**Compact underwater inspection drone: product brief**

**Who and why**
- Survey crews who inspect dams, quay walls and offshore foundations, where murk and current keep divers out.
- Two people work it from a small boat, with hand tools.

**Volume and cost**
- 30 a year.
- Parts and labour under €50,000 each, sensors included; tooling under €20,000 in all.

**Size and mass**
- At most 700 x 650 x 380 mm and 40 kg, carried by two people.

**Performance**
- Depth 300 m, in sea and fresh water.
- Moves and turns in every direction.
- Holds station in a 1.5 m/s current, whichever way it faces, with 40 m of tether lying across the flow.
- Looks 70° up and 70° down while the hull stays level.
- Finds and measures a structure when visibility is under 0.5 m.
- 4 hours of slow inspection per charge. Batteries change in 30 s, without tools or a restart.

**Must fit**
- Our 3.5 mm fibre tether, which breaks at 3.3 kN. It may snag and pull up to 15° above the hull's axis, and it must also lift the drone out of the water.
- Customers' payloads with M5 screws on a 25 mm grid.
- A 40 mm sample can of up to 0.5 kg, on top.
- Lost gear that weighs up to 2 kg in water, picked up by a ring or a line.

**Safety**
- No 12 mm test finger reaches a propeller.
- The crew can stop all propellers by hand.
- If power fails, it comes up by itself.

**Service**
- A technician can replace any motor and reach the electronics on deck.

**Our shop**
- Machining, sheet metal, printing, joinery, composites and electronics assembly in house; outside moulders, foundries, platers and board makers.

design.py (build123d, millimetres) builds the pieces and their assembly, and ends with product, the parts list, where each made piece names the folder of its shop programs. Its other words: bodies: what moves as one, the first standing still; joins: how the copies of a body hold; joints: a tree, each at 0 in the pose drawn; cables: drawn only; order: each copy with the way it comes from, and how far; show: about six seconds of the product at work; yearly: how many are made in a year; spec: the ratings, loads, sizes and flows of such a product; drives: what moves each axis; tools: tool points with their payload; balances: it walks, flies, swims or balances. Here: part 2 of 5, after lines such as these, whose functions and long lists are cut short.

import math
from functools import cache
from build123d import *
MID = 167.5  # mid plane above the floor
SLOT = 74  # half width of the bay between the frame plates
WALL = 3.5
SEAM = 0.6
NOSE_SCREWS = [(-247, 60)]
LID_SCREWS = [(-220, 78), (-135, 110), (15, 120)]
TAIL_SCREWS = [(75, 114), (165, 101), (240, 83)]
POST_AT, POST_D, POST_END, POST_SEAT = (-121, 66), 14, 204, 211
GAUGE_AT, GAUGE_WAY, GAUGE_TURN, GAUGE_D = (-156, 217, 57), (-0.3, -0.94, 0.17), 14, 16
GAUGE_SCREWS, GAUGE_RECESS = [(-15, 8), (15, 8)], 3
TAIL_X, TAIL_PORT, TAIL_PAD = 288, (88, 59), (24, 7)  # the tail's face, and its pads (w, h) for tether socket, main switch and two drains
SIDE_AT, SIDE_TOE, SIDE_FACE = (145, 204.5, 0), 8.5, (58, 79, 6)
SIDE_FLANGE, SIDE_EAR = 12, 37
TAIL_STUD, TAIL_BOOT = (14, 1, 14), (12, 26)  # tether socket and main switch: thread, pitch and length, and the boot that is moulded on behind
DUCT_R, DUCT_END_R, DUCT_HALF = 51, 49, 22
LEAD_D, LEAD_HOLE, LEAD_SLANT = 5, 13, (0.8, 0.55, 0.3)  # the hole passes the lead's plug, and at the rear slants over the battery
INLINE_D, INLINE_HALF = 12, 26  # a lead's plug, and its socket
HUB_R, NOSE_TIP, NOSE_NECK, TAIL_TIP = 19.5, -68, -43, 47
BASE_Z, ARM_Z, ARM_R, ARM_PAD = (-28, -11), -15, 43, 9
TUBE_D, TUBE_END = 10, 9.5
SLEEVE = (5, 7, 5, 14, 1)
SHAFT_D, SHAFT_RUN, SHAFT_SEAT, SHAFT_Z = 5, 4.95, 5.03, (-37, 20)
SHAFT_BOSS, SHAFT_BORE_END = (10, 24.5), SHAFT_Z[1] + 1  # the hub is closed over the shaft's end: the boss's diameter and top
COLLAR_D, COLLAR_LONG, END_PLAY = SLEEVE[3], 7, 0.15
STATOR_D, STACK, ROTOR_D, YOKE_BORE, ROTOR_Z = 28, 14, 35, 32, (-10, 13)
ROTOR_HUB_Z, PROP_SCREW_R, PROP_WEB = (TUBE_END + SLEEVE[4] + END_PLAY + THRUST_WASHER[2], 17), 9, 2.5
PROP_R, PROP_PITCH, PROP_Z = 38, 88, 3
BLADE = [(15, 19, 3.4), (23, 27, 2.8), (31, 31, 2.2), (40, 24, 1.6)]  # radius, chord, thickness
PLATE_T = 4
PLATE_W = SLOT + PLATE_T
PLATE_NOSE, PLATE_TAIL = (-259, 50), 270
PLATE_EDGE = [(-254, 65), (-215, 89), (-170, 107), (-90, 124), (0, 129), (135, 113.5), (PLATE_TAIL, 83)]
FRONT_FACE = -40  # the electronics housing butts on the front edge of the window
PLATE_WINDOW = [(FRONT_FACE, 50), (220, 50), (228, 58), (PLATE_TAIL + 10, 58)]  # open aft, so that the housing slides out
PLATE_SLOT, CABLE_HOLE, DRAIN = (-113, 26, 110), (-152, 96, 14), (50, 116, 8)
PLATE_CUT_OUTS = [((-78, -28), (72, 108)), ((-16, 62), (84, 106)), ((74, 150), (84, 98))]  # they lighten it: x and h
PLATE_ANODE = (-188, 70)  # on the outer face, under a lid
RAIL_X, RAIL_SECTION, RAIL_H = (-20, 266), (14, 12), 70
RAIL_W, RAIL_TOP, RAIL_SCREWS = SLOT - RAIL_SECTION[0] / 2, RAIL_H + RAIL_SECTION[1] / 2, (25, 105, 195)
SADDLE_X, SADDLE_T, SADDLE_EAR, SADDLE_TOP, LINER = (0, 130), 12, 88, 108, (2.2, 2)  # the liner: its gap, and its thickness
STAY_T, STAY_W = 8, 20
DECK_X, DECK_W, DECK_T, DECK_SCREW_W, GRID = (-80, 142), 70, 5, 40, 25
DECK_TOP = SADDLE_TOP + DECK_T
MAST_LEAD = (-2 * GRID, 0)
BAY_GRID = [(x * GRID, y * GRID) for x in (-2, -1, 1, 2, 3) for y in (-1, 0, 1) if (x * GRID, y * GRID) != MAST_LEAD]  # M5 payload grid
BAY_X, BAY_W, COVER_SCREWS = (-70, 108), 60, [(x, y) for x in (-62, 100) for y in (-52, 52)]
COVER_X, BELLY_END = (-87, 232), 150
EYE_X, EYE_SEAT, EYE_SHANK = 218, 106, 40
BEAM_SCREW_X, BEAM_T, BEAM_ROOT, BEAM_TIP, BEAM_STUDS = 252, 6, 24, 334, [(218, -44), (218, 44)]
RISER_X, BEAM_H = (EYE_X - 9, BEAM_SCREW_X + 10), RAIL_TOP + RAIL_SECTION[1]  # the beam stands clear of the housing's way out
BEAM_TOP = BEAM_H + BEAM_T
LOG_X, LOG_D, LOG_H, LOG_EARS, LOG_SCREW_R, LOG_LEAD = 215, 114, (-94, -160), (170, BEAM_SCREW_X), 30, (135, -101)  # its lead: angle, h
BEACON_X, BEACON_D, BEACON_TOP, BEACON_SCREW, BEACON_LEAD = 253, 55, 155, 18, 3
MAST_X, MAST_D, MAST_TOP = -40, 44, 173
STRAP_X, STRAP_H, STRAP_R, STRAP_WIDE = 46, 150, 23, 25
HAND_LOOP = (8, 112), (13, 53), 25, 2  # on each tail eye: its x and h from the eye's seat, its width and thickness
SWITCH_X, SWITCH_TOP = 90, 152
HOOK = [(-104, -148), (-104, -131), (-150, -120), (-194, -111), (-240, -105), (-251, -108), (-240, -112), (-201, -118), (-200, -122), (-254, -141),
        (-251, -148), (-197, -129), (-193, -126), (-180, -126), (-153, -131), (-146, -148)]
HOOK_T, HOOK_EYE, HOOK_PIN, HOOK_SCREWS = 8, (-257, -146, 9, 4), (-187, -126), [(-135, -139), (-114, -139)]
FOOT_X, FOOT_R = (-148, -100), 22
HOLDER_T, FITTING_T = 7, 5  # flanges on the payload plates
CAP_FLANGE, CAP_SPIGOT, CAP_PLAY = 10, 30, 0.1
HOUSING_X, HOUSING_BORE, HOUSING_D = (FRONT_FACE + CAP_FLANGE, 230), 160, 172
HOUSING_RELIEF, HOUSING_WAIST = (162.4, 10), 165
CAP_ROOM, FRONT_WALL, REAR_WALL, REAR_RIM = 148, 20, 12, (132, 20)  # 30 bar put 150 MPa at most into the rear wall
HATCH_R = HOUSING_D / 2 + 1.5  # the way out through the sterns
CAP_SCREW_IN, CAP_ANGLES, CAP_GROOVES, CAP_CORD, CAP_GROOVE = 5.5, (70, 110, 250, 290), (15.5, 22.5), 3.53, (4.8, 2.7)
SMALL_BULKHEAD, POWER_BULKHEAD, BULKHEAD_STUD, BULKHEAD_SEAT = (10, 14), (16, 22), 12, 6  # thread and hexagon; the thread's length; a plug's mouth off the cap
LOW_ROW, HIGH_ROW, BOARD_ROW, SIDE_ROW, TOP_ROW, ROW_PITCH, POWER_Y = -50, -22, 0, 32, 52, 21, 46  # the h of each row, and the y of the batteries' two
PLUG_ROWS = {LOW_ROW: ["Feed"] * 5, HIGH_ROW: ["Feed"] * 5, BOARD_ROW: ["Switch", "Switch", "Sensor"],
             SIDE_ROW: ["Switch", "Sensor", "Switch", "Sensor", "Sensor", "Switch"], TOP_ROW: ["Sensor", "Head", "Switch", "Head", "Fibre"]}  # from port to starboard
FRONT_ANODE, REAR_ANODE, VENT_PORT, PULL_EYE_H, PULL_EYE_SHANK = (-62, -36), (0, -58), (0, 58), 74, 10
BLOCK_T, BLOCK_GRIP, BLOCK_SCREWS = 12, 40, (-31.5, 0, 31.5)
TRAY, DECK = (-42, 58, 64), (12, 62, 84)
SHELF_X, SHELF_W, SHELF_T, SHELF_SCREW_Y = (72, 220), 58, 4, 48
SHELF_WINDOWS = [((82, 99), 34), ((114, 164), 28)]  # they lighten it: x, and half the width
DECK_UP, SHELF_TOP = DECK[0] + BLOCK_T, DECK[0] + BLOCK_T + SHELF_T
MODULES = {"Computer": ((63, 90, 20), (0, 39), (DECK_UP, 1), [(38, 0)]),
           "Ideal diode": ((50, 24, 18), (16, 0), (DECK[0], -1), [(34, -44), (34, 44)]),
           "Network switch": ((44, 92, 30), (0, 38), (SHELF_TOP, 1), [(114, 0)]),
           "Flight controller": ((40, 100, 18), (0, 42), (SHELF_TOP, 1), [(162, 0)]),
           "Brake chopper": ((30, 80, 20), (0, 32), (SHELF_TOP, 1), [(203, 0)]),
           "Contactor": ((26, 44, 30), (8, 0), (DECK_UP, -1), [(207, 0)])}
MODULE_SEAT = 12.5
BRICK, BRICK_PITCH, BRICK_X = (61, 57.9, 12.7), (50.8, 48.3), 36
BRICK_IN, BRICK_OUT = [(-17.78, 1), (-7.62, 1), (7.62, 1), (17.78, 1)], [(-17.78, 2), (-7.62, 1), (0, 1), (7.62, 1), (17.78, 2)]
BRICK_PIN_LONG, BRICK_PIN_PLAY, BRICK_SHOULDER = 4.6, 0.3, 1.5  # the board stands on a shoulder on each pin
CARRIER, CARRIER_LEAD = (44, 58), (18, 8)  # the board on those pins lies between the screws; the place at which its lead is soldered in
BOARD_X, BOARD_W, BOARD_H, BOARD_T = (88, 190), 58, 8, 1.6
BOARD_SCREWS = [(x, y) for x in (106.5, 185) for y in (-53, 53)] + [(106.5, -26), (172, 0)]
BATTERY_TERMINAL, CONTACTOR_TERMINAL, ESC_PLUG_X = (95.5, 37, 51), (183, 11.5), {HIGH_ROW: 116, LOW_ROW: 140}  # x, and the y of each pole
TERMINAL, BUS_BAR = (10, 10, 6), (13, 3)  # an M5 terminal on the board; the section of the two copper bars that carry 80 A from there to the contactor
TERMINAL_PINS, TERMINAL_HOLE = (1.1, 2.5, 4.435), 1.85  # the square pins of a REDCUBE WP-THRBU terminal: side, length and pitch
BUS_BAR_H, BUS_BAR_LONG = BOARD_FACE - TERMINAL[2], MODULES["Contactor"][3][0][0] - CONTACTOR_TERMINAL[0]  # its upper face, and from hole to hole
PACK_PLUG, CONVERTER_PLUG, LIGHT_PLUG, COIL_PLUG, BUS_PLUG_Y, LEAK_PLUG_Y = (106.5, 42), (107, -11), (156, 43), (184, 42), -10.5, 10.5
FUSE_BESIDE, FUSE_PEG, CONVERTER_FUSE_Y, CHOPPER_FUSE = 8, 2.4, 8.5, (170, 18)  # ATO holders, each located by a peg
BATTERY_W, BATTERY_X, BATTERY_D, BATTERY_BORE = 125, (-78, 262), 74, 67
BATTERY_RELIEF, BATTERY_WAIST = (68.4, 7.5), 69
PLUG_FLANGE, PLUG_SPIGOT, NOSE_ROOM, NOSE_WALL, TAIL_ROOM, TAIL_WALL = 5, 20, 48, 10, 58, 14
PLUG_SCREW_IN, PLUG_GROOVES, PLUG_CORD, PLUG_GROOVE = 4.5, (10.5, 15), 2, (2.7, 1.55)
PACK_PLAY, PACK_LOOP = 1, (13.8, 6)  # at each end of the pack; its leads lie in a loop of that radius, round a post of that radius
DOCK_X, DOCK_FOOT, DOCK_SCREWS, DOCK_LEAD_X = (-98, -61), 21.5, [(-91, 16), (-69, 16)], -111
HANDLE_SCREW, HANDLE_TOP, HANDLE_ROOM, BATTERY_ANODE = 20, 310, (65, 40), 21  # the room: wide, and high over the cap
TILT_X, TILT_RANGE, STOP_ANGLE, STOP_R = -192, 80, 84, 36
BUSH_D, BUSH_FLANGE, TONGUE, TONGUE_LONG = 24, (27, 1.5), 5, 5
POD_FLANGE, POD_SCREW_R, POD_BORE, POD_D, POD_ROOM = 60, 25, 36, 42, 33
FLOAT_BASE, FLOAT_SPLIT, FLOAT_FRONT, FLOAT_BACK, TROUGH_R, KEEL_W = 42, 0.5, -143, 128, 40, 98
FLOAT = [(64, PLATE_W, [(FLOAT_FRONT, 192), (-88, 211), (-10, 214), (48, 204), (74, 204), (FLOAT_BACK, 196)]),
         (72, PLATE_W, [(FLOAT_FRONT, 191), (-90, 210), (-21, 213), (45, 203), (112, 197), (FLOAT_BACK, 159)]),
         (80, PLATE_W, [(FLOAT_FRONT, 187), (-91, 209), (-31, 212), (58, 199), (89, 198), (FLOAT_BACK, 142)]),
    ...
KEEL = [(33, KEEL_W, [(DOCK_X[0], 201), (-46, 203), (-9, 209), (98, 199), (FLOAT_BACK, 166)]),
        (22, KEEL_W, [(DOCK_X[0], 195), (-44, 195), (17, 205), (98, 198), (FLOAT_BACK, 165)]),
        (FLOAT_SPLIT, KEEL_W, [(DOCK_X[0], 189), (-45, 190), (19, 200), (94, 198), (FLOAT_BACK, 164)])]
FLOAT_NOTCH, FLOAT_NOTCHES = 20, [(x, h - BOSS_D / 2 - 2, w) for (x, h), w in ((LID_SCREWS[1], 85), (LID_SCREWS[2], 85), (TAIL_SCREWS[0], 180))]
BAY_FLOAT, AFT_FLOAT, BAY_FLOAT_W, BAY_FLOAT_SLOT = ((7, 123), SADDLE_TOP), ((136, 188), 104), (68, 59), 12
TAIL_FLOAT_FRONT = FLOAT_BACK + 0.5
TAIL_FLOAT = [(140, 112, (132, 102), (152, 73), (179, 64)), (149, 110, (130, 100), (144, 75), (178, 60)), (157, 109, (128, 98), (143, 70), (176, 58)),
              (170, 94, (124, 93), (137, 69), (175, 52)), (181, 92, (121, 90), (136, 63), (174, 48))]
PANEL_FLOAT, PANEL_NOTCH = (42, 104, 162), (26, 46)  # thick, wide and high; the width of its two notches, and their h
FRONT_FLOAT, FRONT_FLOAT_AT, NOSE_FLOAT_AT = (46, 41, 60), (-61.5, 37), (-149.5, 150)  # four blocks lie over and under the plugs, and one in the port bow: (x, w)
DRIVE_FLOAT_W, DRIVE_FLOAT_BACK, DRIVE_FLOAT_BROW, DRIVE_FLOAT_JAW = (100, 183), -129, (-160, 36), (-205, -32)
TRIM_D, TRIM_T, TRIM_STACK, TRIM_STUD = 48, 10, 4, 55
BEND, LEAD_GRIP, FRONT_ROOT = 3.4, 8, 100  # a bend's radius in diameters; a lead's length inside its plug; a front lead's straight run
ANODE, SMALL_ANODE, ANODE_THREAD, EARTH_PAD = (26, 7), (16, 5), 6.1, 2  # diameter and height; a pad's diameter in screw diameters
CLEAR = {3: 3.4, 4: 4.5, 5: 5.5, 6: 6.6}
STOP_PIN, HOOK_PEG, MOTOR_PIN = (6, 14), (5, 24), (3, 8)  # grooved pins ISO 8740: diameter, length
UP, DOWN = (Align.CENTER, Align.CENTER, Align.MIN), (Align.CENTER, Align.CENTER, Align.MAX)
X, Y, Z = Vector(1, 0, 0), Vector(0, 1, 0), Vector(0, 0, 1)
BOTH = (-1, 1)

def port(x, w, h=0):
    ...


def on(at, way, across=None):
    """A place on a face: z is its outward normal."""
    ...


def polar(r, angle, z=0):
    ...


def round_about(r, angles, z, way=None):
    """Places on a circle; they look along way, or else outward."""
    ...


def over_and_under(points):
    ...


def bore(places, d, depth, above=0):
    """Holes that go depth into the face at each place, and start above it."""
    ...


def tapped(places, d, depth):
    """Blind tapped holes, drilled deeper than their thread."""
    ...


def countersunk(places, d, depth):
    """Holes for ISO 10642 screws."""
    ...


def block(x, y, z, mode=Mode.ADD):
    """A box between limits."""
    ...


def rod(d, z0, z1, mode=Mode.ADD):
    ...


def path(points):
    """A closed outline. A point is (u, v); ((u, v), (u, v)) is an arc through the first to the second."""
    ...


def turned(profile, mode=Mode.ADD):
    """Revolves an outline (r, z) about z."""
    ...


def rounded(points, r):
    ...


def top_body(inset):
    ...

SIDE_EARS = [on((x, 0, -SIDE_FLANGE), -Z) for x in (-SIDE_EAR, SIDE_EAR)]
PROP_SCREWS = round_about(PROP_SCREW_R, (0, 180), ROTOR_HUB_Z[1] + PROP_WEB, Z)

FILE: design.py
@cache
def make_right_propeller():
    top = ROTOR_HUB_Z[1]
    sections = []
    for r, chord, thick in BLADE:
        slope = math.atan(PROP_PITCH / (2 * math.pi * r))
        station = Plane((r, 0, PROP_Z), (0, math.cos(slope), math.sin(slope)), X)
        sections.append(Wire([Edge.make_ellipse(chord / 2, thick / 2, station, start, start + 180) for start in (0, 180)]))
    with BuildPart() as propeller:
        with PolarLocations(0, 3):
            add(Solid.make_loft(sections))
        rod(2 * PROP_R, -DUCT_HALF, DUCT_HALF, Mode.INTERSECT)
        rod(2 * HUB_R, ROTOR_Z[0], top + PROP_WEB)
        turned([(0, ROTOR_Z[0]), (ROTOR_D / 2 + 0.6, ROTOR_Z[0]), (ROTOR_D / 2 + 0.2, ROTOR_Z[0] + 1), (ROTOR_D / 2 + 0.2, top), (0, top)], Mode.SUBTRACT)
        rod(SHAFT_BOSS[0] + 0.4, top, top + PROP_WEB, Mode.SUBTRACT)
        bore(PROP_SCREWS, CLEAR[3], PROP_WEB)
    return propeller.part


def make_left_propeller():
    with BuildPart() as propeller:
        add(make_right_propeller().mirror(Plane.XZ))
    return propeller.part


def ring(d_in, d_out, z0, z1, edge=0.3):
    """The outline of a turned ring with its four edges broken."""
    a, b = d_in / 2, d_out / 2
    return [(a, z0 + edge), (a + edge, z0), (b - edge, z0), (b, z0 + edge), (b, z1 - edge), (b - edge, z1), (a + edge, z1), (a, z1 - edge)]


ROTOR_HUB = [(SHAFT_D / 2, ROTOR_HUB_Z[0] + 0.3), (SHAFT_D / 2 + 0.3, ROTOR_HUB_Z[0]), (YOKE_BORE / 2 - 0.35, ROTOR_HUB_Z[0]), (YOKE_BORE / 2 - 0.05, ROTOR_HUB_Z[0] + 0.3),
             (YOKE_BORE / 2 - 0.05, ROTOR_Z[1]), (ROTOR_D / 2, ROTOR_Z[1]), (ROTOR_D / 2, ROTOR_HUB_Z[1] - 0.3), (ROTOR_D / 2 - 0.3, ROTOR_HUB_Z[1]),
             (SHAFT_BOSS[0] / 2, ROTOR_HUB_Z[1]), (SHAFT_BOSS[0] / 2, SHAFT_BOSS[1] - 0.5), (SHAFT_BOSS[0] / 2 - 0.5, SHAFT_BOSS[1]), (0, SHAFT_BOSS[1]),
             (0, SHAFT_BORE_END + 2), (SHAFT_D / 2, SHAFT_BORE_END + 0.5)]
ROTOR_HUB_HOLES = round_about(PROP_SCREW_R, (0, 180), ROTOR_HUB_Z[1], Z)


def make_rotor_hub():
    """No anode reaches it, so no water reaches its bare metal: the bore is blind, filled with epoxy round the shaft, and closed by the bonded thrust washer.
    Its two screws are set in thread sealant."""
    with BuildPart() as hub:
        turned(ROTOR_HUB)
        bore(ROTOR_HUB_HOLES, 3, 7)
    return hub.part


PROP_SHAFT = [(0, SHAFT_Z[0]), (SHAFT_RUN / 2 - 0.4, SHAFT_Z[0]), (SHAFT_RUN / 2, SHAFT_Z[0] + 0.4), (SHAFT_RUN / 2, ROTOR_HUB_Z[0]), (SHAFT_SEAT / 2, ROTOR_HUB_Z[0] + 0.5),
              (SHAFT_SEAT / 2, SHAFT_Z[1] - 0.4), (SHAFT_SEAT / 2 - 0.4, SHAFT_Z[1]), (0, SHAFT_Z[1])]


def make_propeller_shaft():
    """Ground where it runs, and knurled where it is pressed into the hub."""
    with BuildPart() as shaft:
        turned(PROP_SHAFT)
    return shaft.part


COLLAR = ring(SHAFT_D, COLLAR_D, 0, COLLAR_LONG)
COLLAR_HOLE = on((COLLAR_D / 2, 0, COLLAR_LONG / 2), X)


def make_shaft_collar():
    with BuildPart() as collar:
        turned(COLLAR)
        bore([COLLAR_HOLE], 3, COLLAR_D / 2)
    return collar.part


def make_sleeve():
    """Four grooves flush its flange with water."""
    inside, outside, long, flange, thick = SLEEVE
    with BuildPart() as sleeve:
        rod(outside + 0.04, -long, 0)
        rod(flange, 0, thick)
        rod(inside, -long, thick, Mode.SUBTRACT)
        with PolarLocations(0, 2, angular_range=180), Locations((0, 0, thick)):
            Box(flange + 1, 1, 0.4, align=DOWN, mode=Mode.SUBTRACT)
    return sleeve.part


def inline_half(lead=LEAD_D, d=INLINE_D, long=INLINE_HALF):
    """Half of a connector, moulded on to a lead; it mates at z = 0, and the lead leaves toward -z."""
    r, jacket = d / 2, lead / 2 + 0.1
    turned([(jacket, -long), (jacket + 1.4, -long), (r - 1, LEAD_GRIP - long), (r - 1, -12), (r, -12), (r, 0), (0, 0), (0, LEAD_GRIP - long), (jacket, LEAD_GRIP - long)])


def keyed_nose(d, z=0):
    """A thread for the locking sleeve of a half of that diameter, and the contacts' carrier with its flat."""
    r = d / 2 - 2.5
    rod(d - 2, z, z + 5)
    rod(2 * r, z + 5, z + 10)
    block((r - 1, d), (-d, d), (z + 5, z + 10), Mode.SUBTRACT)


def make_lead_plug():
    """Its keyed nose screws into the socket's locking sleeve."""
    with BuildPart() as plug:
        inline_half()
        keyed_nose(INLINE_D)
    return plug.part


def sleeved_half(lead=LEAD_D, d=INLINE_D, long=INLINE_HALF):
    """The half with the locking sleeve, whose O-ring seals on the nose."""
    r = d / 2 - 2.45
    with BuildPart() as half:
        inline_half(lead, d, long)
        rod(d - 2, -5.5, 0, Mode.SUBTRACT)
        rod(2 * r, -10.5, 0, Mode.SUBTRACT)
        block((r - 1, r + 0.4), (-d / 4, d / 4), (-10.5, -5.5))
    return half.part


def make_stator():
    """Nine wound teeth, potted, with the lug that the cable leaves."""
    with BuildPart() as stator:
        with BuildSketch():
            Circle(STATOR_D / 2)
            Circle(STATOR_D / 2 - 1.3, mode=Mode.SUBTRACT)
            with PolarLocations(STATOR_D / 2, 9, 20):
                Rectangle(4, 1.6, mode=Mode.SUBTRACT)
        extrude(amount=STACK / 2, both=True)
        rod(TUBE_D + 4, BASE_Z[1], STACK / 2)
        with PolarLocations(STATOR_D / 2 - 4.4, 9):
            Box(6.8, 4.4, STACK + 4)
        block((6.7, 13), (-4, 4), (ARM_Z - 4, -STACK / 2 - 1))
        rod(TUBE_D, BASE_Z[1], STACK, Mode.SUBTRACT)
    return stator.part


def make_magnet_ring():
    with BuildPart() as rotor:
        rod(ROTOR_D, *ROTOR_Z)
        rod(YOKE_BORE, *ROTOR_Z, Mode.SUBTRACT)
        with PolarLocations(STATOR_D / 2 + 1.4, 12):
            Box(1.8, 6, STACK)
    return rotor.part


# ================================================================ Frame: flat pieces lie on z = 0
def flat(points, z=0):
    return [Pos(x, y, z) for x, y in points]


def plate_outline():
    a, b, c, d, e, f, g = PLATE_EDGE
    low = lambda point: (point[0], -point[1])
    return [low(PLATE_NOSE), PLATE_NOSE, a, (b, c), (d, e), (f, g), low(g), (low(f), low(e)), (low(d), low(c)), (low(b), low(a))]


def stop_slot():
    """The head's stop pin meets its ends."""
    with BuildSketch() as slot:
        SlotArc(Edge.make_three_point_arc(*(polar(STOP_R, a) + X * TILT_X for a in (-STOP_ANGLE, 0, STOP_ANGLE))), STOP_PIN[0] + 1)
    return slot.sketch


POD_ANGLES = (0, 120, 240)
PLATE_RAIL_HOLES = flat(over_and_under([(x, RAIL_H) for x in RAIL_SCREWS]), PLATE_T)
PLATE_POD_HOLES = [Pos(TILT_X, 0) * place for place in round_about(POD_SCREW_R, POD_ANGLES, PLATE_T, Z)]
PLATE_TAIL_HOLES = [on((x, h, 0), -Z) for x, h in over_and_under(TAIL_SCREWS)]
PLATE_ANODE_HOLE = Pos(*PLATE_ANODE, PLATE_T)


def make_side_plate():
    """x as in the robot, y is h; z = 0 is the face toward the bay."""
    with BuildPart() as plate:
        with BuildSketch():
            add(path(plate_outline()))
            add(rounded(PLATE_WINDOW + [(x, -h) for x, h in PLATE_WINDOW[::-1]], 6), mode=Mode.SUBTRACT)
            add(stop_slot(), mode=Mode.SUBTRACT)
            for (front, back), (low, high) in PLATE_CUT_OUTS:
                with Locations(*over_and_under([((front + back) / 2, (low + high) / 2)])):
                    RectangleRounded(back - front, high - low, 6, mode=Mode.SUBTRACT)
            with Locations((PLATE_SLOT[0], 0)):
                RectangleRounded(*PLATE_SLOT[1:], 8, mode=Mode.SUBTRACT)
        extrude(amount=PLATE_T)
        bore(flat(over_and_under([CABLE_HOLE[:2]]), PLATE_T), CABLE_HOLE[2], PLATE_T)
        bore(flat(over_and_under(NOSE_SCREWS + LID_SCREWS + DOCK_SCREWS), PLATE_T), CLEAR[4], PLATE_T)
        bore(flat(over_and_under([POST_AT]), PLATE_T), CLEAR[5], PLATE_T)
        bore([Pos(TILT_X, 0, PLATE_T)], BUSH_D, PLATE_T)
        bore(PLATE_POD_HOLES, 4, PLATE_T)
        bore([PLATE_ANODE_HOLE], 5, PLATE_T)
        bore(flat(over_and_under([DRAIN[:2]]), PLATE_T), DRAIN[2], PLATE_T)
        countersunk(PLATE_RAIL_HOLES + PLATE_TAIL_HOLES, 4, PLATE_T)
    return plate.part


RAIL_SIDE_HOLES = [on((x, RAIL_SECTION[0] / 2, 0), Y) for x in RAIL_SCREWS]
RAIL_TOP_HOLES = flat([(x, 0) for x in SADDLE_X + LOG_EARS], RAIL_SECTION[1] / 2)
RAIL_EYE_HOLE, RAIL_END_HOLE = Pos(EYE_X, 0, RAIL_SECTION[1] / 2), on((RAIL_X[1], 0, 0), X)


def make_rail():
    wide, high = RAIL_SECTION
    with BuildPart() as rail:
        block(RAIL_X, (-wide / 2, wide / 2), (-high / 2, high / 2))
        bore(RAIL_SIDE_HOLES, 4, wide)
        bore(RAIL_TOP_HOLES, 5, high)
        bore([RAIL_EYE_HOLE], 6, high)
        tapped([RAIL_END_HOLE], 4, 7)
    return rail.part


SADDLE_R, SADDLE_W = HOUSING_D / 2 + LINER[0], SLOT - RAIL_SECTION[0] - 0.5
SADDLE_EAR_HOLES = [on((side * RAIL_W, SADDLE_EAR, SADDLE_T / 2), Y) for side in BOTH]
SADDLE_TOP_HOLES = [on((side * DECK_SCREW_W, SADDLE_TOP, SADDLE_T / 2), Y) for side in BOTH]


def make_saddle():
    """A cross member, which is also one half of a cradle in which the electronics housing slides."""
    foot = math.sqrt(SADDLE_R ** 2 - (SADDLE_W - 4) ** 2)
    half = [(SADDLE_W - 4, foot), (SADDLE_W, foot), (SADDLE_W, RAIL_TOP), (SLOT - 0.5, RAIL_TOP), (SLOT - 0.5, SADDLE_EAR), (SADDLE_W, SADDLE_EAR), (DECK_SCREW_W + 8, SADDLE_TOP)]
    with BuildPart() as saddle:
        extrude(path([*half, *[(-w, h) for w, h in half[::-1]], ((0, SADDLE_R), half[0])]), SADDLE_T)
        bore(SADDLE_EAR_HOLES, CLEAR[5], SADDLE_EAR - RAIL_TOP)
        tapped(SADDLE_TOP_HOLES, 5, 13)
    return saddle.part


def make_liner():
    with BuildPart() as liner:
        with BuildSketch(Plane.XZ.rotated((0, 0, 52))):
            with Locations((SADDLE_R, 0)):
                Rectangle(LINER[1], SADDLE_T, align=(Align.MAX, Align.MIN))
        revolve(revolution_arc=76)
    return liner.part


STAY_X = FRONT_FACE + CAP_FLANGE / 2
STAY_HOLE = on((0, SADDLE_TOP, STAY_T / 2), Y)


def make_stay():
    """Between a payload plate and the front cap's rim; its screw holds the housing fore and aft, and upright."""
    half, r = STAY_W / 2, HOUSING_D / 2
    foot = math.sqrt(r ** 2 - half ** 2)
    with BuildPart() as stay:
        extrude(path([(half, foot), (half, SADDLE_TOP), (-half, SADDLE_TOP), (-half, foot), ((0, r), (half, foot))]), STAY_T)
        bore([STAY_HOLE], CLEAR[5], SADDLE_TOP - foot)
    return stay.part


DECK_SCREWS = [(x, side * DECK_SCREW_W) for x in SADDLE_X for side in BOTH]
STAY_SCREW = Pos(STAY_X, 0, DECK_TOP)
KEY_HOLES = [(HOUSING_X[0] + CAP_SCREW_IN, side * (SADDLE_TOP + DECK_T / 2) / math.tan(math.radians(CAP_ANGLES[0]))) for side in BOTH]


def make_payload_plate():
    with BuildPart() as deck:
        with BuildSketch():
            with Locations((sum(DECK_X) / 2, 0)):
                RectangleRounded(DECK_X[1] - DECK_X[0], 2 * DECK_W, 8)
        extrude(amount=DECK_T)
        bore(flat(DECK_SCREWS, DECK_T), CLEAR[5], DECK_T)
        bore(flat(KEY_HOLES, DECK_T), 13, DECK_T)  # the front cap's screws pass through them
        bore(flat([(SWITCH_X, 0), MAST_LEAD], DECK_T), LEAD_HOLE, DECK_T)
        bore(flat(BAY_GRID, DECK_T), 5, DECK_T)
        bore(flat(COVER_SCREWS, DECK_T), 4, DECK_T)
        countersunk([Pos(STAY_X, 0, DECK_T)], 5, DECK_T)
    return deck.part


RISER_EYE_HOLE, RISER_HOLE = flat([(EYE_X, 0), (BEAM_SCREW_X, 0)], RAIL_SECTION[1] / 2)


def make_riser():
    wide, high = RAIL_SECTION
    with BuildPart() as riser:
        block(RISER_X, (-wide / 2, wide / 2), (-high / 2, high / 2))
        bore([RISER_EYE_HOLE], CLEAR[6], high)
        bore([RISER_HOLE], CLEAR[5], high)
    return riser.part


BEACON_SCREWS = [on((BEACON_X + side * BEACON_SCREW, 0, 0), -Z) for side in BOTH]


def make_tail_beam():
    """Carries the beacon and the eyes; a shackle in its tongue takes the tether's strength member."""
    edge = SLOT - 0.5
    half = [(EYE_X + 7, 28), (RISER_X[0], 36), (RISER_X[0], edge), (RISER_X[1] + 4, edge), (TAIL_X, 50), (TAIL_X, BEAM_ROOT), (BEAM_TIP, 12)]
    with BuildPart() as beam:
        extrude(rounded(half + [(x, -y) for x, y in half[::-1]], 4), BEAM_T)
        bore(flat([(EYE_X, side * RAIL_W) for side in BOTH], BEAM_T), CLEAR[6], BEAM_T)
        bore(flat([(BEAM_SCREW_X, side * RAIL_W) for side in BOTH], BEAM_T), CLEAR[5], BEAM_T)
        countersunk(BEACON_SCREWS, 5, BEAM_T)
        bore([Pos(BEAM_TIP - 13, 0, BEAM_T)], 10, BEAM_T)
        bore(flat(BEAM_STUDS, BEAM_T), 4, BEAM_T)
    return beam.part


EYE_SPACER = ring(CLEAR[6], 12, 0, EYE_SEAT - BEAM_TOP)


def make_eye_spacer():
    with BuildPart() as spacer:
        turned(EYE_SPACER)
    return spacer.part


POST_LONG, POST_THREAD = POST_END - PLATE_W, 14
POST = [(0, 0), (POST_D / 2 - 0.5, 0), (POST_D / 2, 0.5), (POST_D / 2, POST_LONG - 0.5), (POST_D / 2 - 0.5, POST_LONG), (0, POST_LONG)]


def make_post():
    """Ties the flank, and with it the grip, to the frame plate."""
    with BuildPart() as post:
        turned(POST)
        tapped([on((0, 0, 0), -Z), Pos(0, 0, POST_LONG)], 5, POST_THREAD)
    return post.part


def make_hook():
    x, h, outer, inner = HOOK_EYE
    with BuildPart() as hook:
        with BuildSketch():
            add(path(HOOK))
            with Locations((x, h)):
                Circle(outer)
                Circle(inner, mode=Mode.SUBTRACT)
        extrude(amount=HOOK_T)
        bore(flat(HOOK_SCREWS, HOOK_T), 5, HOOK_T)
        bore([HOOK_PIN_HOLE], HOOK_PEG[0], 8)
    return hook.part


HOOK_PIN_HOLE = on((*HOOK_PIN, HOOK_T / 2), -Y)


# ================================================================ Covers and fittings between the plates
@cache
def bay_profile(inset):
    """The hull's side view at the edge of the bay, drawn across the bay."""
    face = top_body(inset).split(Plane.XZ.offset(SLOT), Keep.TOP).faces().sort_by(Axis.Y)[-1]
    return Solid.extrude(face.translate(Y * SEAM / 2), Y * (2 * SLOT - SEAM))


@cache
def bay_cover(end):
    """A cover up to x = end, with a step at its front and a well down to the payload plate."""
    with BuildPart() as cover:
        block((COVER_X[0], end), (-SLOT, SLOT), (RAIL_TOP, 150))
        add(bay_profile(WALL), mode=Mode.SUBTRACT)
        block((COVER_X[0], COVER_X[0] + WALL), (-SLOT, SLOT), (SADDLE_TOP - 2, 150))
        block((BAY_X[0] - 3, BAY_X[1] + 3), (-BAY_W - 3, BAY_W + 3), (DECK_TOP, 150))
        add(bay_profile(0), mode=Mode.INTERSECT)
        with BuildSketch(Plane.XY.offset(DECK_TOP)):
            with Locations((sum(BAY_X) / 2, 0)):
                RectangleRounded(BAY_X[1] - BAY_X[0], 2 * BAY_W, 6)
        extrude(amount=40, mode=Mode.SUBTRACT)
        with Locations(*flat(COVER_SCREWS, DECK_TOP)):
            Box(17, 17, 3, align=UP)
        bore(flat(COVER_SCREWS, DECK_TOP + 3), CLEAR[4], 3)
    return cover.part


def make_top_cover():
    """The tail beam closes the top behind it."""
    with BuildPart() as cover:
        add(bay_cover(COVER_X[1]))
        add([(Solid.make_cylinder(7.5, 30, Plane((x, y, BEAM_TOP))) & bay_profile(WALL / 2)).solid() for x, y in BEAM_STUDS])
        bore(flat(BEAM_STUDS, BEAM_TOP + 4), 9, 0, 30)
        bore(flat(BEAM_STUDS, BEAM_TOP + 4), CLEAR[4], 4)
        bore([Pos(BEACON_X, 0, 130)], BEACON_D + 2, 60)
        block((EYE_X - 10, BEACON_X), (-4, 4), (BEAM_TOP, 130), Mode.SUBTRACT)  # for the beacon's lead
        for side in BOTH:
            block((EYE_X - 8, COVER_X[1]), (side * (RAIL_W - 8), side * SLOT), (BEAM_TOP, 130), Mode.SUBTRACT)
    return cover.part


def make_belly_cover():
    with BuildPart() as cover:
        add(bay_cover(BELLY_END))
    return cover.part


TAIL_PANEL_SCREWS = [on((RAIL_X[1] + 4, side * RAIL_W, level * RAIL_H), X) for side in BOTH for level in BOTH]


def make_tail_panel():
    """Nothing is wired to it; the vacuum pump reaches the housing's vent through it."""
    with BuildPart() as panel:
        block((TAIL_X - WALL, TAIL_X), (SEAM / 2 - SLOT, SLOT - SEAM / 2), (LOG_H[0] + 7, BEAM_H - SEAM))
        with BuildSketch(Plane.YZ.offset(TAIL_X)):
            Circle(HATCH_R - SEAM)
            Rectangle(2 * HATCH_R, HATCH_R + 10, mode=Mode.INTERSECT)
        extrude(amount=-WALL)
        with Locations(*[place * Pos(0, 0, -4) for place in TAIL_PANEL_SCREWS]):
            Cylinder(5.8, TAIL_X - RAIL_X[1] - 1, align=UP)
        bore(TAIL_PANEL_SCREWS, 8, 0, 30)
        bore(TAIL_PANEL_SCREWS, CLEAR[4], 4)
        bore([on((TAIL_X, *VENT_PORT), X)], 22, WALL)
        with BuildSketch(Plane.YZ.offset(TAIL_X)):
            with Locations((0, -64)), GridLocations(0, 12, 1, 3):
                SlotOverall(PANEL_NOTCH[0] - 2, 6)
        extrude(amount=-WALL, mode=Mode.SUBTRACT)
    return panel.part


LOG_SCREWS = round_about(LOG_SCREW_R, (45, 135, 225, 315), LOG_H[0] + 6, Z)
LOG_GUARD_SCREWS = [on((x - LOG_X, side * RAIL_W, LOG_H[0]), -Z) for x in LOG_EARS for side in BOTH]


def make_log_guard():
    """Holds the velocity log; its two skids are the rear feet."""
    top, edge = LOG_H[0], SLOT - 0.5
    with BuildPart() as guard:
        block((BELLY_END + 2 - LOG_X, TAIL_X - LOG_X), (-edge, edge), (top, top + 6))
        rod(LOG_D + 10, top, LOG_H[1] + 12)
        for side in BOTH:
            block((LOG_EARS[0] - LOG_X - 9, LOG_EARS[1] - LOG_X + 9), (side * SADDLE_W, side * edge), (top, -RAIL_TOP))
            extrude(Plane.XZ.offset(-side * (LOG_D / 2 + 4)) * rounded([(-28, top + 3), (28, top + 3), (24, -MID), (-20, -MID)], 3), 5, both=True)
        rod(LOG_D + 1, top, -MID, Mode.SUBTRACT)
        countersunk(LOG_SCREWS, 5, 6)
        bore(LOG_GUARD_SCREWS, CLEAR[5], -RAIL_TOP - top)
        bore(round_about(LOG_D / 2 + 6, LOG_LEAD[:1], LOG_LEAD[1]), LEAD_HOLE, 7)
    return guard.part


HOLDER_SCREWS = [on((x * GRID, y * GRID, -DECK_TOP - HOLDER_T), -Z) for x in (-2, -1) for y in BOTH]
HOOK_SCREW_PLACES = [on((x, -12, h), -Y) for x, h in HOOK_SCREWS]


def make_tool_holder():
    """Carries the hook from the belly bay; its barrel is the front foot."""
    axis = FOOT_R - MID
    with BuildPart() as holder:
        with Locations(on((FOOT_X[0], 0, axis - 0.5), X)):
            Cylinder(FOOT_R, FOOT_X[1] - FOOT_X[0], align=UP)
        fillet(holder.edges().filter_by(GeomType.CIRCLE), 3)
        extrude(Plane.XZ * rounded([(FOOT_X[1] - 6, axis + 12), (BAY_X[0] + 6, axis + 9), (BAY_X[0] + 6, -DECK_TOP - 1), (-14, -DECK_TOP - 1), (-14, axis + 12), (-50, axis - 10), (FOOT_X[1] - 6, axis - 14)], 2), 14, both=True)
        block((BAY_X[0] + 6, -14), (-GRID - 9, GRID + 9), (-DECK_TOP, -DECK_TOP - HOLDER_T))
        block((FOOT_X[0] - 1, FOOT_X[1]), (-FOOT_R, FOOT_R), (-MID, -MID - 2), Mode.SUBTRACT)
        block((FOOT_X[0] - 1, HOOK[0][0] + 0.3), (-HOOK_T / 2 - 0.15, HOOK_T / 2 + 0.15), (HOOK[0][1] - 0.3, -DECK_TOP), Mode.SUBTRACT)
        bore(HOLDER_SCREWS, CLEAR[5], HOLDER_T)
        bore(HOOK_SCREW_PLACES, 8.6, 0, 12)
        bore(HOOK_SCREW_PLACES, 4.5, 12)
        bore(HOOK_SCREW_PLACES, 3.2, 36)
    return holder.part


def ears(x):
    """Two screws into the payload grid, through the foot of a fitting."""
    return [Pos(x, side * GRID, DECK_TOP + FITTING_T) for side in BOTH]


def make_strap_cradle():
    """A seat for a payload can, which the strap holds."""
    seat = Plane.XZ.location * Pos(STRAP_X, STRAP_H)
    with BuildPart() as cradle:
        block((8, STRAP_X + 20), (-GRID - 7, GRID + 7), (DECK_TOP, DECK_TOP + FITTING_T))
        block((8, STRAP_X + 20), (-18, 18), (DECK_TOP, STRAP_H - 12))
        extrude(Plane.YZ.offset(8) * rounded([(-18, DECK_TOP), (18, DECK_TOP), (18, MAST_TOP - 1), (-18, MAST_TOP - 1)], 4), 6)
        block((8, 14), (-11, 11), (STRAP_H - 2, MAST_TOP - 7), Mode.SUBTRACT)
        with Locations(seat):
            Cylinder(STRAP_R - 3, 40, mode=Mode.SUBTRACT)
        with BuildSketch(Plane(seat)):
            Circle(STRAP_R + 2.6)
            Circle(STRAP_R - 0.3, mode=Mode.SUBTRACT)
        extrude(amount=STRAP_WIDE / 2 + 0.5, both=True, mode=Mode.SUBTRACT)
        bore(ears(GRID), CLEAR[5], FITTING_T)
    return cradle.part


def make_strap():
    with BuildPart() as strap:
        rod(2 * STRAP_R + 4, -STRAP_WIDE / 2, STRAP_WIDE / 2)
        rod(2 * STRAP_R, -STRAP_WIDE / 2, STRAP_WIDE / 2, Mode.SUBTRACT)
    return strap.part


def deck_fitting(x, d, top, foot_x):
    """A round bought unit that stands on the payload plate, with a foot for two screws."""
    with BuildPart() as unit:
        with Locations((x, 0, DECK_TOP)):
            Cylinder(d / 2, top - DECK_TOP, align=UP)
        fillet(unit.edges().sort_by(Axis.Z)[-1], 3)
        with BuildSketch(Plane.XY.offset(DECK_TOP)):
            for side in BOTH:
                SlotCenterPoint(((x + foot_x) / 2, side * GRID / 2), (foot_x, side * GRID), 12)
        extrude(amount=FITTING_T)
        bore(ears(foot_x), CLEAR[5], FITTING_T)
    return unit.part


def make_antenna():
    return deck_fitting(MAST_X, MAST_D - 1, MAST_TOP, -2 * GRID)


def make_stop_switch():
    with BuildPart() as switch:
        add(deck_fitting(SWITCH_X, 24, SWITCH_TOP - 8, 3 * GRID))
        with Locations((SWITCH_X, 0, SWITCH_TOP - 9)):
            Cone(9, 7, 9, align=UP)
    return switch.part

def make_beacon():
    """Its transducer stands in a cage."""
    high = BEACON_TOP - BEAM_TOP
    with BuildPart() as beacon:
        rod(BEACON_D, 0, high)
        fillet(beacon.edges().sort_by(Axis.Z)[-1], 2.5)
        rod(BEACON_D - 7, high - 28, high, Mode.SUBTRACT)
        for angle in (25, 85, 145):
            with BuildSketch(Plane.XZ.rotated((0, 0, angle))):
                with Locations((0, high - 15)):
                    RectangleRounded(17, 20, 5)
            extrude(amount=BEACON_D, both=True, mode=Mode.SUBTRACT)
        rod(30, high - 28, high - 6)
        bore([on((side * BEACON_SCREW, 0, 0), -Z) for side in BOTH], 5, 12)
    return beacon.part


def make_velocity_log():
    top, bottom = LOG_H
    with BuildPart() as log:
        turned([(0, top), (LOG_D / 2, top), (LOG_D / 2, bottom + 16), (14, bottom), (0, bottom)])
        with PolarLocations(0, 4, 45), Locations(on((35, 0, bottom + 9), (0.35, 0, -0.94))):
            Cylinder(18, 5)
        bore(round_about(LOG_SCREW_R, (45, 135, 225, 315), top, Z), 5, 12)
    return log.part


def make_side_sonar():
    long, high, corner = SIDE_FACE
    with BuildPart() as sonar:
        with BuildSketch():
            RectangleRounded(long, high, corner)
        extrude(amount=-2 * SIDE_FLANGE)
        fillet(sonar.edges().group_by(Axis.Z)[-1], 1.5)
        with BuildSketch(Plane.XY.offset(-SIDE_FLANGE)):
            SlotCenterToCenter(2 * SIDE_EAR, 12)
        extrude(amount=-4)
        bore([place * Pos(0, 0, 4) for place in SIDE_EARS], 4, 4)
    return sonar.part


def make_depth_gauge():
    with BuildPart() as gauge:
        rod(GAUGE_D, -24, -3)
        with BuildSketch(Plane.XY.offset(-7)):
            with Locations((0, GAUGE_SCREWS[0][1] - 2)):
                RectangleRounded(40, 14, 4)
        extrude(amount=-5)
        rod(5, -6, -3, Mode.SUBTRACT)
        bore(flat(GAUGE_SCREWS, -7), 3, 5)
    return gauge.part


def eye_bolt(shank):
    with BuildPart() as bolt:
        rod(6, -shank, 0)
        rod(12, 0, 3.5)
        with Locations(on((0, 0, 14), X)):
            Torus(10, 2.2)
    return bolt.part


def make_carry_loop():
    """Webbing for a carrier's hand; its narrow neck is hitched round the top of a tail eye. z = 0 is the eye's seat."""
    (front, back), (low, high), wide, thick = HAND_LOOP
    outline = lambda by: rounded([(front + by, low + by), (back - by, low + by), (back - by, high - by), (front + by, high - by)], 9 - by)
    with BuildPart() as loop:
        extrude(Plane.XZ * outline(0), wide / 2, both=True)
        extrude(Plane.XZ * outline(thick), wide, both=True, mode=Mode.SUBTRACT)
        block((-4.5, front + 1.5), (-5, 5), (17.7, 28.4))
        block((-2.5, 2.5), (-6, 6), (19.7, 26.4), Mode.SUBTRACT)
    return loop.part


def make_grommet():
    """It is slit, and goes round its feed once the socket has passed the hole."""
    d = CABLE_HOLE[2]
    with BuildPart() as grommet:
        turned([(3.5, -1.5), (d / 2 + 1.5, -1.5), (d / 2 + 1.5, 0), (d / 2, 0), (d / 2, PLATE_T), (d / 2 + 0.6, PLATE_T), (d / 2 - 0.5, PLATE_T + 2), (3.5, PLATE_T + 2)])
    return grommet.part


def anode(size, screw):
    (d, high), hole = size, CLEAR[screw] / 2
    with BuildPart() as zinc:
        turned([(hole, 0), (d / 2, 0), (d / 2 - 2, high), (hole, high)])
    return zinc.part


def tail_stud():
    """The thread and flange of a unit in the flooded tail. Its back is potted, and the boot is moulded on to its cable; boot and plug pass the nut."""
    (d, _, long), (boot, reach) = TAIL_STUD, TAIL_BOOT
    turned([(0, -long - reach), (3, -long - reach), (boot / 2, -long - reach / 2), (boot / 2, -long), (d / 2, -long), (d / 2, 0), (10, 0), (10, 3), (0, 3)])


def make_main_switch():
    """A sealed switch with a knob to turn."""
    with BuildPart() as switch:
        tail_stud()
        rod(12, 3, 8)
        extrude(Plane.XY.offset(8) * rounded([(-3, -10), (3, -10), (3, 10), (-3, 10)], 2), 10)
    return switch.part


def make_tether_socket():
    """An inline socket, which bears the sea on all sides."""
    with BuildPart() as socket:
        tail_stud()
        rod(16, 3, 20)
        rod(11, 8, 20, Mode.SUBTRACT)
        block((4.5, 6), (-1, 1), (8, 19))
    return socket.part


def make_socket_nut():
    with BuildPart() as nut:
        with BuildSketch():
            RegularPolygon(9, 6, major_radius=False)
            Circle(7, mode=Mode.SUBTRACT)
        extrude(amount=4)
    return nut.part


# ================================================================ Buoyancy
FLOAT_STEPS, KEEL_STEPS = ([(h, [(x, -w) for x, w in [(line[0][0], inner), *line, (line[-1][0], inner)]]) for h, inner, line in steps] for steps in (FLOAT, KEEL))
FLOAT_POST = on(port(POST_AT[0], PLATE_W, POST_AT[1]), Y)


@cache
def make_left_float():
    """Over the port battery, and under the starboard one; it is stepped to follow the shell."""
    with BuildPart() as foam:
        for steps in (FLOAT_STEPS, KEEL_STEPS):
            for start, (end, outline) in zip([FLOAT_BASE] + [h for h, _ in steps], steps):
                extrude(Plane.XY.offset(start) * path(outline), end - start)
        bore([on(port(FLOAT_BACK, BATTERY_W), X)], 2 * TROUGH_R, FLOAT_BACK - FLOAT_FRONT)
        for x, floor, w in FLOAT_NOTCHES:
            with BuildSketch(Plane.XY.offset(floor)):
                SlotCenterPoint((x, -SLOT), (x, -w), FLOAT_NOTCH)
            extrude(amount=FLOAT[-1][0] - floor, mode=Mode.SUBTRACT)
        bore([FLOAT_POST], POST_D + 1, POST_SEAT - PLATE_W)
    return foam.part


def make_right_float():
    with BuildPart() as foam:
        add(make_left_float().mirror(Plane.XZ))
    return foam.part


def tail_float_outline(top, start, middle, end):
    """One step, as (w, h), the same above and below."""
    below = lambda w, h: (w, -h)
    return [(PLATE_W, top), start, (middle, end), below(*end), (below(*middle), below(*start)), (PLATE_W, -top)]


def make_tail_float():
    """Straddles a battery behind the side floats; x is w, y is h and z runs aft."""
    with BuildPart() as foam:
        for front, (back, *arc) in zip([TAIL_FLOAT_FRONT] + [step[0] for step in TAIL_FLOAT], TAIL_FLOAT):
            extrude(Plane.XY.offset(front) * path(tail_float_outline(*arc)), back - front)
        with BuildSketch(Plane.XY.offset(TAIL_FLOAT_FRONT)):
            SlotCenterPoint((PLATE_W, 0), (BATTERY_W, 0), 2 * TROUGH_R)
        extrude(amount=TAIL_FLOAT[-1][0] - TAIL_FLOAT_FRONT, mode=Mode.SUBTRACT)
    return foam.part


def make_panel_float():
    """On the tail panel; its notches clear the panel's drains, and the housing's vent, anode and eyes. y is h."""
    (thick, wide, high), (notch, floor) = PANEL_FLOAT, PANEL_NOTCH
    half = [(notch / 2, -floor), (notch / 2, -high / 2), (wide / 2, -high / 2), (wide / 2, high / 2), (notch / 2, high / 2), (notch / 2, floor)]
    with BuildPart() as foam:
        extrude(rounded(half + [(-w, h) for w, h in half[::-1]], 9), thick)
    return foam.part


def make_drive_float():
    """Behind and under the tilt drive's can, between the side floats; y is h, and z runs inboard."""
    r, back, (brow, shoulder), (tip, chin) = POD_D / 2 + 1.5, DRIVE_FLOAT_BACK, DRIVE_FLOAT_BROW, DRIVE_FLOAT_JAW
    hollow = polar(r, -45) + X * TILT_X
    with BuildPart() as foam:
        extrude(path([(back, FLOAT_BASE), (brow, FLOAT_BASE), (TILT_X + r, shoulder), (TILT_X + r, 0), ((hollow.X, hollow.Y), (TILT_X, -r)), (tip, -r), (tip, chin),
                      (FLOAT_FRONT, 1 - FLOAT_BASE), (back, 1 - FLOAT_BASE)]), DRIVE_FLOAT_W[1] - DRIVE_FLOAT_W[0])
    return foam.part


def make_front_float():
    with BuildPart() as foam:
        with BuildSketch():
            RectangleRounded(*FRONT_FLOAT[1:], 3)
        extrude(amount=FRONT_FLOAT[0])
    return foam.part


TRIM_WEIGHT = ring(CLEAR[5], TRIM_D, 0, TRIM_T)


def make_trim_weight():
    with BuildPart() as weight:
        turned(TRIM_WEIGHT)
    return weight.part


BAY_FLOAT_R = HOUSING_D / 2 + 1


def housing_float(x, top):
    """Hollowed for the housing and rebated for the rails; cables run along its sides."""
    wide, narrow = BAY_FLOAT_W
    block(x, (-wide, wide), (RAIL_TOP + 0.5, top))
    block(x, (-narrow, narrow), (RAIL_H, top))
    bore([on((x[1], 0, 0), X)], 2 * BAY_FLOAT_R, x[1])


def make_bay_float():
    """Between the housing and a payload plate; the slot takes the stop switch's cable."""
    with BuildPart() as foam:
        housing_float(*BAY_FLOAT)
        with BuildSketch(Plane.XY.offset(RAIL_H)):
            SlotCenterPoint((SWITCH_X, SLOT), (SWITCH_X, 0), BAY_FLOAT_SLOT)
        extrude(amount=SADDLE_TOP - RAIL_H, mode=Mode.SUBTRACT)
    return foam.part


def make_aft_float():
    """Behind the upper rear saddle."""
    with BuildPart() as foam:
        housing_float(*AFT_FLOAT)
    return foam.part


# ================================================================ Pressure housings: z along the axis, from the outer face of a cap
def tube_end(inside, outside, relief, spigot, waist):
    """One end of a tube, from its outside to its waist. The O-rings pass the screw holes free in the relief, and a 20 degree cone leads them into the bore."""
    a, b, (wide, deep) = inside / 2, outside / 2, relief
    cone = lambda d: round((d / 2 - a) / math.tan(math.radians(20)), 1)
    return [(b, 0.4), (b - 0.4, 0), (wide / 2 + 0.5, 0), (wide / 2, 0.5), (wide / 2, deep), (a, deep + cone(wide)), (a, spigot + 2), (waist / 2, spigot + 2 + cone(waist))]


def tube_profile(end, long):
    return end + [(r, long - z) for r, z in end[::-1]]


def cap_profile(outside, inside, relief, flange, spigot, room):
    """A plug cap without its grooves; room is its hollow (r, z), from the mouth to the floor."""
    a, b, land, end = (inside - CAP_PLAY) / 2, outside / 2, (relief[0] - CAP_PLAY) / 2, flange + spigot
    step = flange + relief[1] - 0.3
    return [(0, 0), (b - 1, 0), (b, 1), (b, flange), (land, flange), (land, step - (land - a)), (a, step), (a, end - 1), (a - 0.6, end),
            (room[0][0], end), *room, (0, room[-1][1])]


def grooves(inside, starts, size):
    """O-ring grooves in a spigot that fits that bore."""
    wide, deep = size
    for z in starts:
        turned([(inside / 2 - deep, z), (inside / 2 + 1, z), (inside / 2 + 1, z + wide), (inside / 2 - deep, z + wide)], Mode.SUBTRACT)


def stretched_ring(inside, groove, cord):
    """An O-ring as it sits in such a groove, stretched by 1 to 3% and squeezed by 23%."""
    with BuildPart() as seal:
        Torus(inside / 2 - groove[1] + cord / 2 - 0.2, cord / 2)
    return seal.part


HOUSING_LONG = HOUSING_X[1] - HOUSING_X[0]
HOUSING_END = tube_end(HOUSING_BORE, HOUSING_D, HOUSING_RELIEF, CAP_SPIGOT, HOUSING_WAIST)
FRONT_SCREWS, REAR_SCREWS = (round_about(HOUSING_D / 2 - 0.2, CAP_ANGLES, z) for z in (CAP_SCREW_IN, HOUSING_LONG - CAP_SCREW_IN))
FRONT_CAP, REAR_CAP = (cap_profile(HOUSING_D, HOUSING_BORE, HOUSING_RELIEF, CAP_FLANGE, CAP_SPIGOT, room) for room in (
    [(CAP_ROOM / 2, FRONT_WALL)], [(CAP_ROOM / 2, REAR_RIM[1]), (REAR_RIM[0] / 2, REAR_RIM[1]), (REAR_RIM[0] / 2, REAR_WALL)]))
CAP_GROOVE_Z = [CAP_FLANGE + z for z in CAP_GROOVES]
CAP_SIDE_HOLES = round_about(FRONT_CAP[4][0], CAP_ANGLES, CAP_FLANGE + CAP_SCREW_IN)
STAY_HOLES = round_about(HOUSING_D / 2, (90, 270), CAP_FLANGE / 2)


def row(count):
    return [(k - (count - 1) / 2) * ROW_PITCH for k in range(count)]


def cap_face(points):
    """Places (y, h) on a cap's outer face."""
    return [on((y, h, 0), -Z) for y, h in points]


SMALL_PORTS = {(y, h): kind + " plug" for h, kinds in PLUG_ROWS.items() for y, kind in zip(row(len(kinds)), kinds)}
POWER_PORTS = {(side * POWER_Y, BOARD_ROW): "Power plug" for side in BOTH}
PORTS = {**SMALL_PORTS, **POWER_PORTS}
BLOCK_HOLES = flat([(y, h + BLOCK_T / 2) for h, *_ in (TRAY, DECK) for y in BLOCK_SCREWS], FRONT_WALL)
PULL_EYES = [(0, level * PULL_EYE_H) for level in BOTH]


def make_housing_tube():
    with BuildPart() as tube:
        turned(tube_profile(HOUSING_END, HOUSING_LONG))
        countersunk(FRONT_SCREWS + REAR_SCREWS, 4, 6)
    return tube.part


def end_cap(profile):
    turned(profile)
    grooves(HOUSING_BORE, CAP_GROOVE_Z, CAP_GROOVE)
    tapped(CAP_SIDE_HOLES, 4, 8.5)


def make_front_cap():
    """It carries all connectors and all electronics, and stays in the robot when the housing is opened."""
    with BuildPart() as cap:
        end_cap(FRONT_CAP)
        bore(cap_face(SMALL_PORTS), SMALL_BULKHEAD[0], FRONT_WALL)
        bore(cap_face(POWER_PORTS), POWER_BULKHEAD[0], FRONT_WALL)
        tapped(BLOCK_HOLES, 4, 11.5)
        tapped(STAY_HOLES, 5, 9.5)
        tapped(cap_face([FRONT_ANODE]), 4, ANODE_THREAD)
    return cap.part


def make_rear_cap():
    with BuildPart() as cap:
        end_cap(REAR_CAP)
        bore(cap_face([VENT_PORT]), 10, REAR_WALL)
        tapped(cap_face(PULL_EYES), 6, 11.5)
        tapped(cap_face([REAR_ANODE]), 4, ANODE_THREAD)
    return cap.part


BLOCK_FRONT = FRONT_FACE + FRONT_WALL
BLOCK_SEATS = [on((BLOCK_FRONT + BLOCK_GRIP, y, BLOCK_T / 2), X) for y in BLOCK_SCREWS]
SHELF_SCREWS = [((SHELF_X[0] + DECK[2]) / 2, side * SHELF_SCREW_Y) for side in BOTH]


def module_screws(*names):
    """The places (x, y) of these modules' screws."""
    return [(x + side * dx, y + side * dy) for _, (dx, dy), _, middles in map(MODULES.get, names) for x, y in middles for side in BOTH]


BRICK_HOLES = [(a * BRICK_PITCH[0] / 2, b * BRICK_PITCH[1] / 2) for a in BOTH for b in BOTH]
BRICK_PINS = [((x, side * BRICK_PITCH[1] / 2), d) for side, pins in zip(BOTH, (BRICK_IN, BRICK_OUT)) for x, d in pins]
DECK_THREADS = module_screws("Computer", "Ideal diode") + [(BRICK_X + x, y) for x, y in BRICK_HOLES]
SHELF_THREADS = module_screws("Network switch", "Flight controller", "Brake chopper", "Contactor") + BOARD_SCREWS


def heat_block(half, end):
    """Its milled front face is drawn against the front cap on thermal paste."""
    block((BLOCK_FRONT, end), (-half, half), (0, BLOCK_T))
    bore(BLOCK_SEATS, CLEAR[4], BLOCK_GRIP)
    bore(BLOCK_SEATS, 8, 0, end)


def make_drive_tray():
    """Five motor controllers sit on each face."""
    with BuildPart() as tray:
        heat_block(*TRAY[1:])
    return tray.part


def make_computer_deck():
    with BuildPart() as deck:
        heat_block(*DECK[1:])
        bore(flat(DECK_THREADS, BLOCK_T), 3, BLOCK_T)
        bore(flat(SHELF_SCREWS, BLOCK_T), 4, BLOCK_T)
    return deck.part


def make_shelf():
    with BuildPart() as shelf:
        with BuildSketch():
            with Locations((sum(SHELF_X) / 2, 0)):
                RectangleRounded(SHELF_X[1] - SHELF_X[0], 2 * SHELF_W, 5)
            for (front, back), half in SHELF_WINDOWS:
                with Locations(((front + back) / 2, 0)):
                    RectangleRounded(back - front, 2 * half, 5, mode=Mode.SUBTRACT)
        extrude(amount=SHELF_T)
        bore(flat(SHELF_SCREWS, SHELF_T), CLEAR[4], SHELF_T)
        bore(flat(SHELF_THREADS, SHELF_T), 3, SHELF_T)
    return shelf.part


FUSE_COLUMN = LIGHT_PLUG[0] - FUSE_BESIDE
ESC_SOCKETS = [(x, y, way) for x, way in zip(ESC_PLUG_X.values(), (1, -1)) for y in row(5)]
FUSES = {**{k: (FUSE_COLUMN, rows * ROW_PITCH) for k, rows in ((1, -2), (2, 2), (4, 1), (5, -1))}, 3: (CONVERTER_PLUG[0], CONVERTER_FUSE_Y), 10: CHOPPER_FUSE,
         **{k: (x + way * FUSE_BESIDE, y) for k, (x, y, way) in enumerate(ESC_SOCKETS, 11)}}


def make_power_board():
    with BuildPart() as board:
        block(BOARD_X, (-BOARD_W, BOARD_W), (0, BOARD_T))
        bore(flat(BOARD_SCREWS, BOARD_T), 3.2, BOARD_T)
        bore(flat(FUSES.values(), BOARD_T), FUSE_PEG, BOARD_T)
        with Locations(*[(CONTACTOR_TERMINAL[0], side * CONTACTOR_TERMINAL[1], BOARD_T) for side in BOTH]), GridLocations(TERMINAL_PINS[2], TERMINAL_PINS[2], 3, 3):
            Hole(TERMINAL_HOLE / 2)
    return board.part


def module(size, screw=None):
    """A bought electronics module that stands on z = 0, with a seat for a screw at that place and opposite."""
    with BuildPart() as unit:
        Box(*size, align=UP)
        fillet(unit.edges().filter_by(Axis.Z), 2)
        if screw:
            seats = flat([(side * screw[0], side * screw[1]) for side in BOTH], MODULE_SEAT)
            bore(seats, 6.5, 0, size[2])
            bore(seats, CLEAR[3], MODULE_SEAT)
    return unit.part


def make_converter():
    """z = 0 is its baseplate, which lies on the deck on thermal paste."""
    with BuildPart() as brick:
        add(module(BRICK))
        bore(flat(BRICK_HOLES, BRICK[2]), 3.3, BRICK[2])
        for at, d in BRICK_PINS:
            with Locations((*at, BRICK[2])):
                Cylinder(d / 2, BRICK_PIN_LONG, align=UP)
                Cylinder(d, BRICK_SHOULDER, align=UP)
    return brick.part


def make_converter_board():
    """Soldered on to the converter's pins; it carries the capacitors, and the lead to the power board."""
    with BuildPart() as board:
        Box(*CARRIER, BOARD_T, align=UP)
        for at, d in BRICK_PINS:
            bore(flat([at], BOARD_T), d + BRICK_PIN_PLAY, BOARD_T)
    return board.part


CONTACTOR_POLES = flat([(0, side * CONTACTOR_TERMINAL[1]) for side in BOTH], DECK_UP - BUS_BAR_H)


def make_contactor():
    """Its two M5 terminals lie level with the board's, with a barrier between them."""
    (long, wide, high), screw = MODULES["Contactor"][:2]
    with BuildPart() as contactor:
        add(module((long, wide, high), screw))
        for side in BOTH:
            block((-long, long), (side * (CONTACTOR_TERMINAL[1] - BUS_BAR[0] / 2 - 0.5), side * wide), (DECK_UP - BUS_BAR_H, high), Mode.SUBTRACT)
        bore(CONTACTOR_POLES, 5, 8)
    return contactor.part


def make_board_terminal():
    side, long, pitch = TERMINAL_PINS
    with BuildPart() as terminal:
        Box(*TERMINAL, align=UP)
        with GridLocations(pitch, pitch, 3, 3):
            Box(side, side, long, align=DOWN)
        rod(5, -long, TERMINAL[2], Mode.SUBTRACT)
    return terminal.part


BUS_BAR_HOLES = flat([(0, 0), (BUS_BAR_LONG, 0)], BUS_BAR[1])


def make_bus_bar():
    wide, thick = BUS_BAR
    with BuildPart() as bar:
        block((-wide / 2, BUS_BAR_LONG + wide / 2), (-wide / 2, wide / 2), (0, thick))
        bore(BUS_BAR_HOLES, CLEAR[5], thick)
    return bar.part


BATTERY_LONG = BATTERY_X[1] - BATTERY_X[0]
BATTERY_TUBE_LONG, PLUG_ANGLES = BATTERY_LONG - 2 * PLUG_FLANGE, (60, 180, 300)
BATTERY_END = tube_end(BATTERY_BORE, BATTERY_D, BATTERY_RELIEF, PLUG_SPIGOT, BATTERY_WAIST)
BATTERY_SCREWS = [place for z in (PLUG_SCREW_IN, BATTERY_TUBE_LONG - PLUG_SCREW_IN) for place in round_about(BATTERY_D / 2 - 0.2, PLUG_ANGLES, z)]
NOSE_PLUG, TAIL_PLUG = (cap_profile(BATTERY_D, BATTERY_BORE, BATTERY_RELIEF, PLUG_FLANGE, PLUG_SPIGOT, [(room / 2, wall)])
                        for room, wall in ((NOSE_ROOM, NOSE_WALL), (TAIL_ROOM, TAIL_WALL)))
PLUG_GROOVE_Z = [PLUG_FLANGE + z for z in PLUG_GROOVES]
PLUG_SIDE_HOLES = round_about(NOSE_PLUG[4][0], PLUG_ANGLES, PLUG_FLANGE + PLUG_SCREW_IN)
PLUG_HANDLE_HOLES, PLUG_ANODE_HOLES = round_about(HANDLE_SCREW, (0, 180), 0, -Z), cap_face([(0, BATTERY_ANODE)])


def make_battery_tube():
    with BuildPart() as tube:
        turned(tube_profile(BATTERY_END, BATTERY_TUBE_LONG))
        countersunk(BATTERY_SCREWS, 3, 4)
    return tube.part


def battery_cap(profile, thread):
    turned(profile)
    grooves(BATTERY_BORE, PLUG_GROOVE_Z, PLUG_GROOVE)
    tapped(PLUG_SIDE_HOLES, 3, 6.2)
    rod(thread, 0, profile[-1][1], Mode.SUBTRACT)


def make_battery_front_cap():
    with BuildPart() as cap:
        battery_cap(NOSE_PLUG, 16)
    return cap.part


def make_battery_rear_cap():
    with BuildPart() as cap:
        battery_cap(TAIL_PLUG, 10)
        tapped(PLUG_HANDLE_HOLES, 4, 9.2)
        tapped(PLUG_ANODE_HOLES, 4, ANODE_THREAD)
    return cap.part


PACK_Z = PLUG_FLANGE + PLUG_SPIGOT + PACK_PLAY
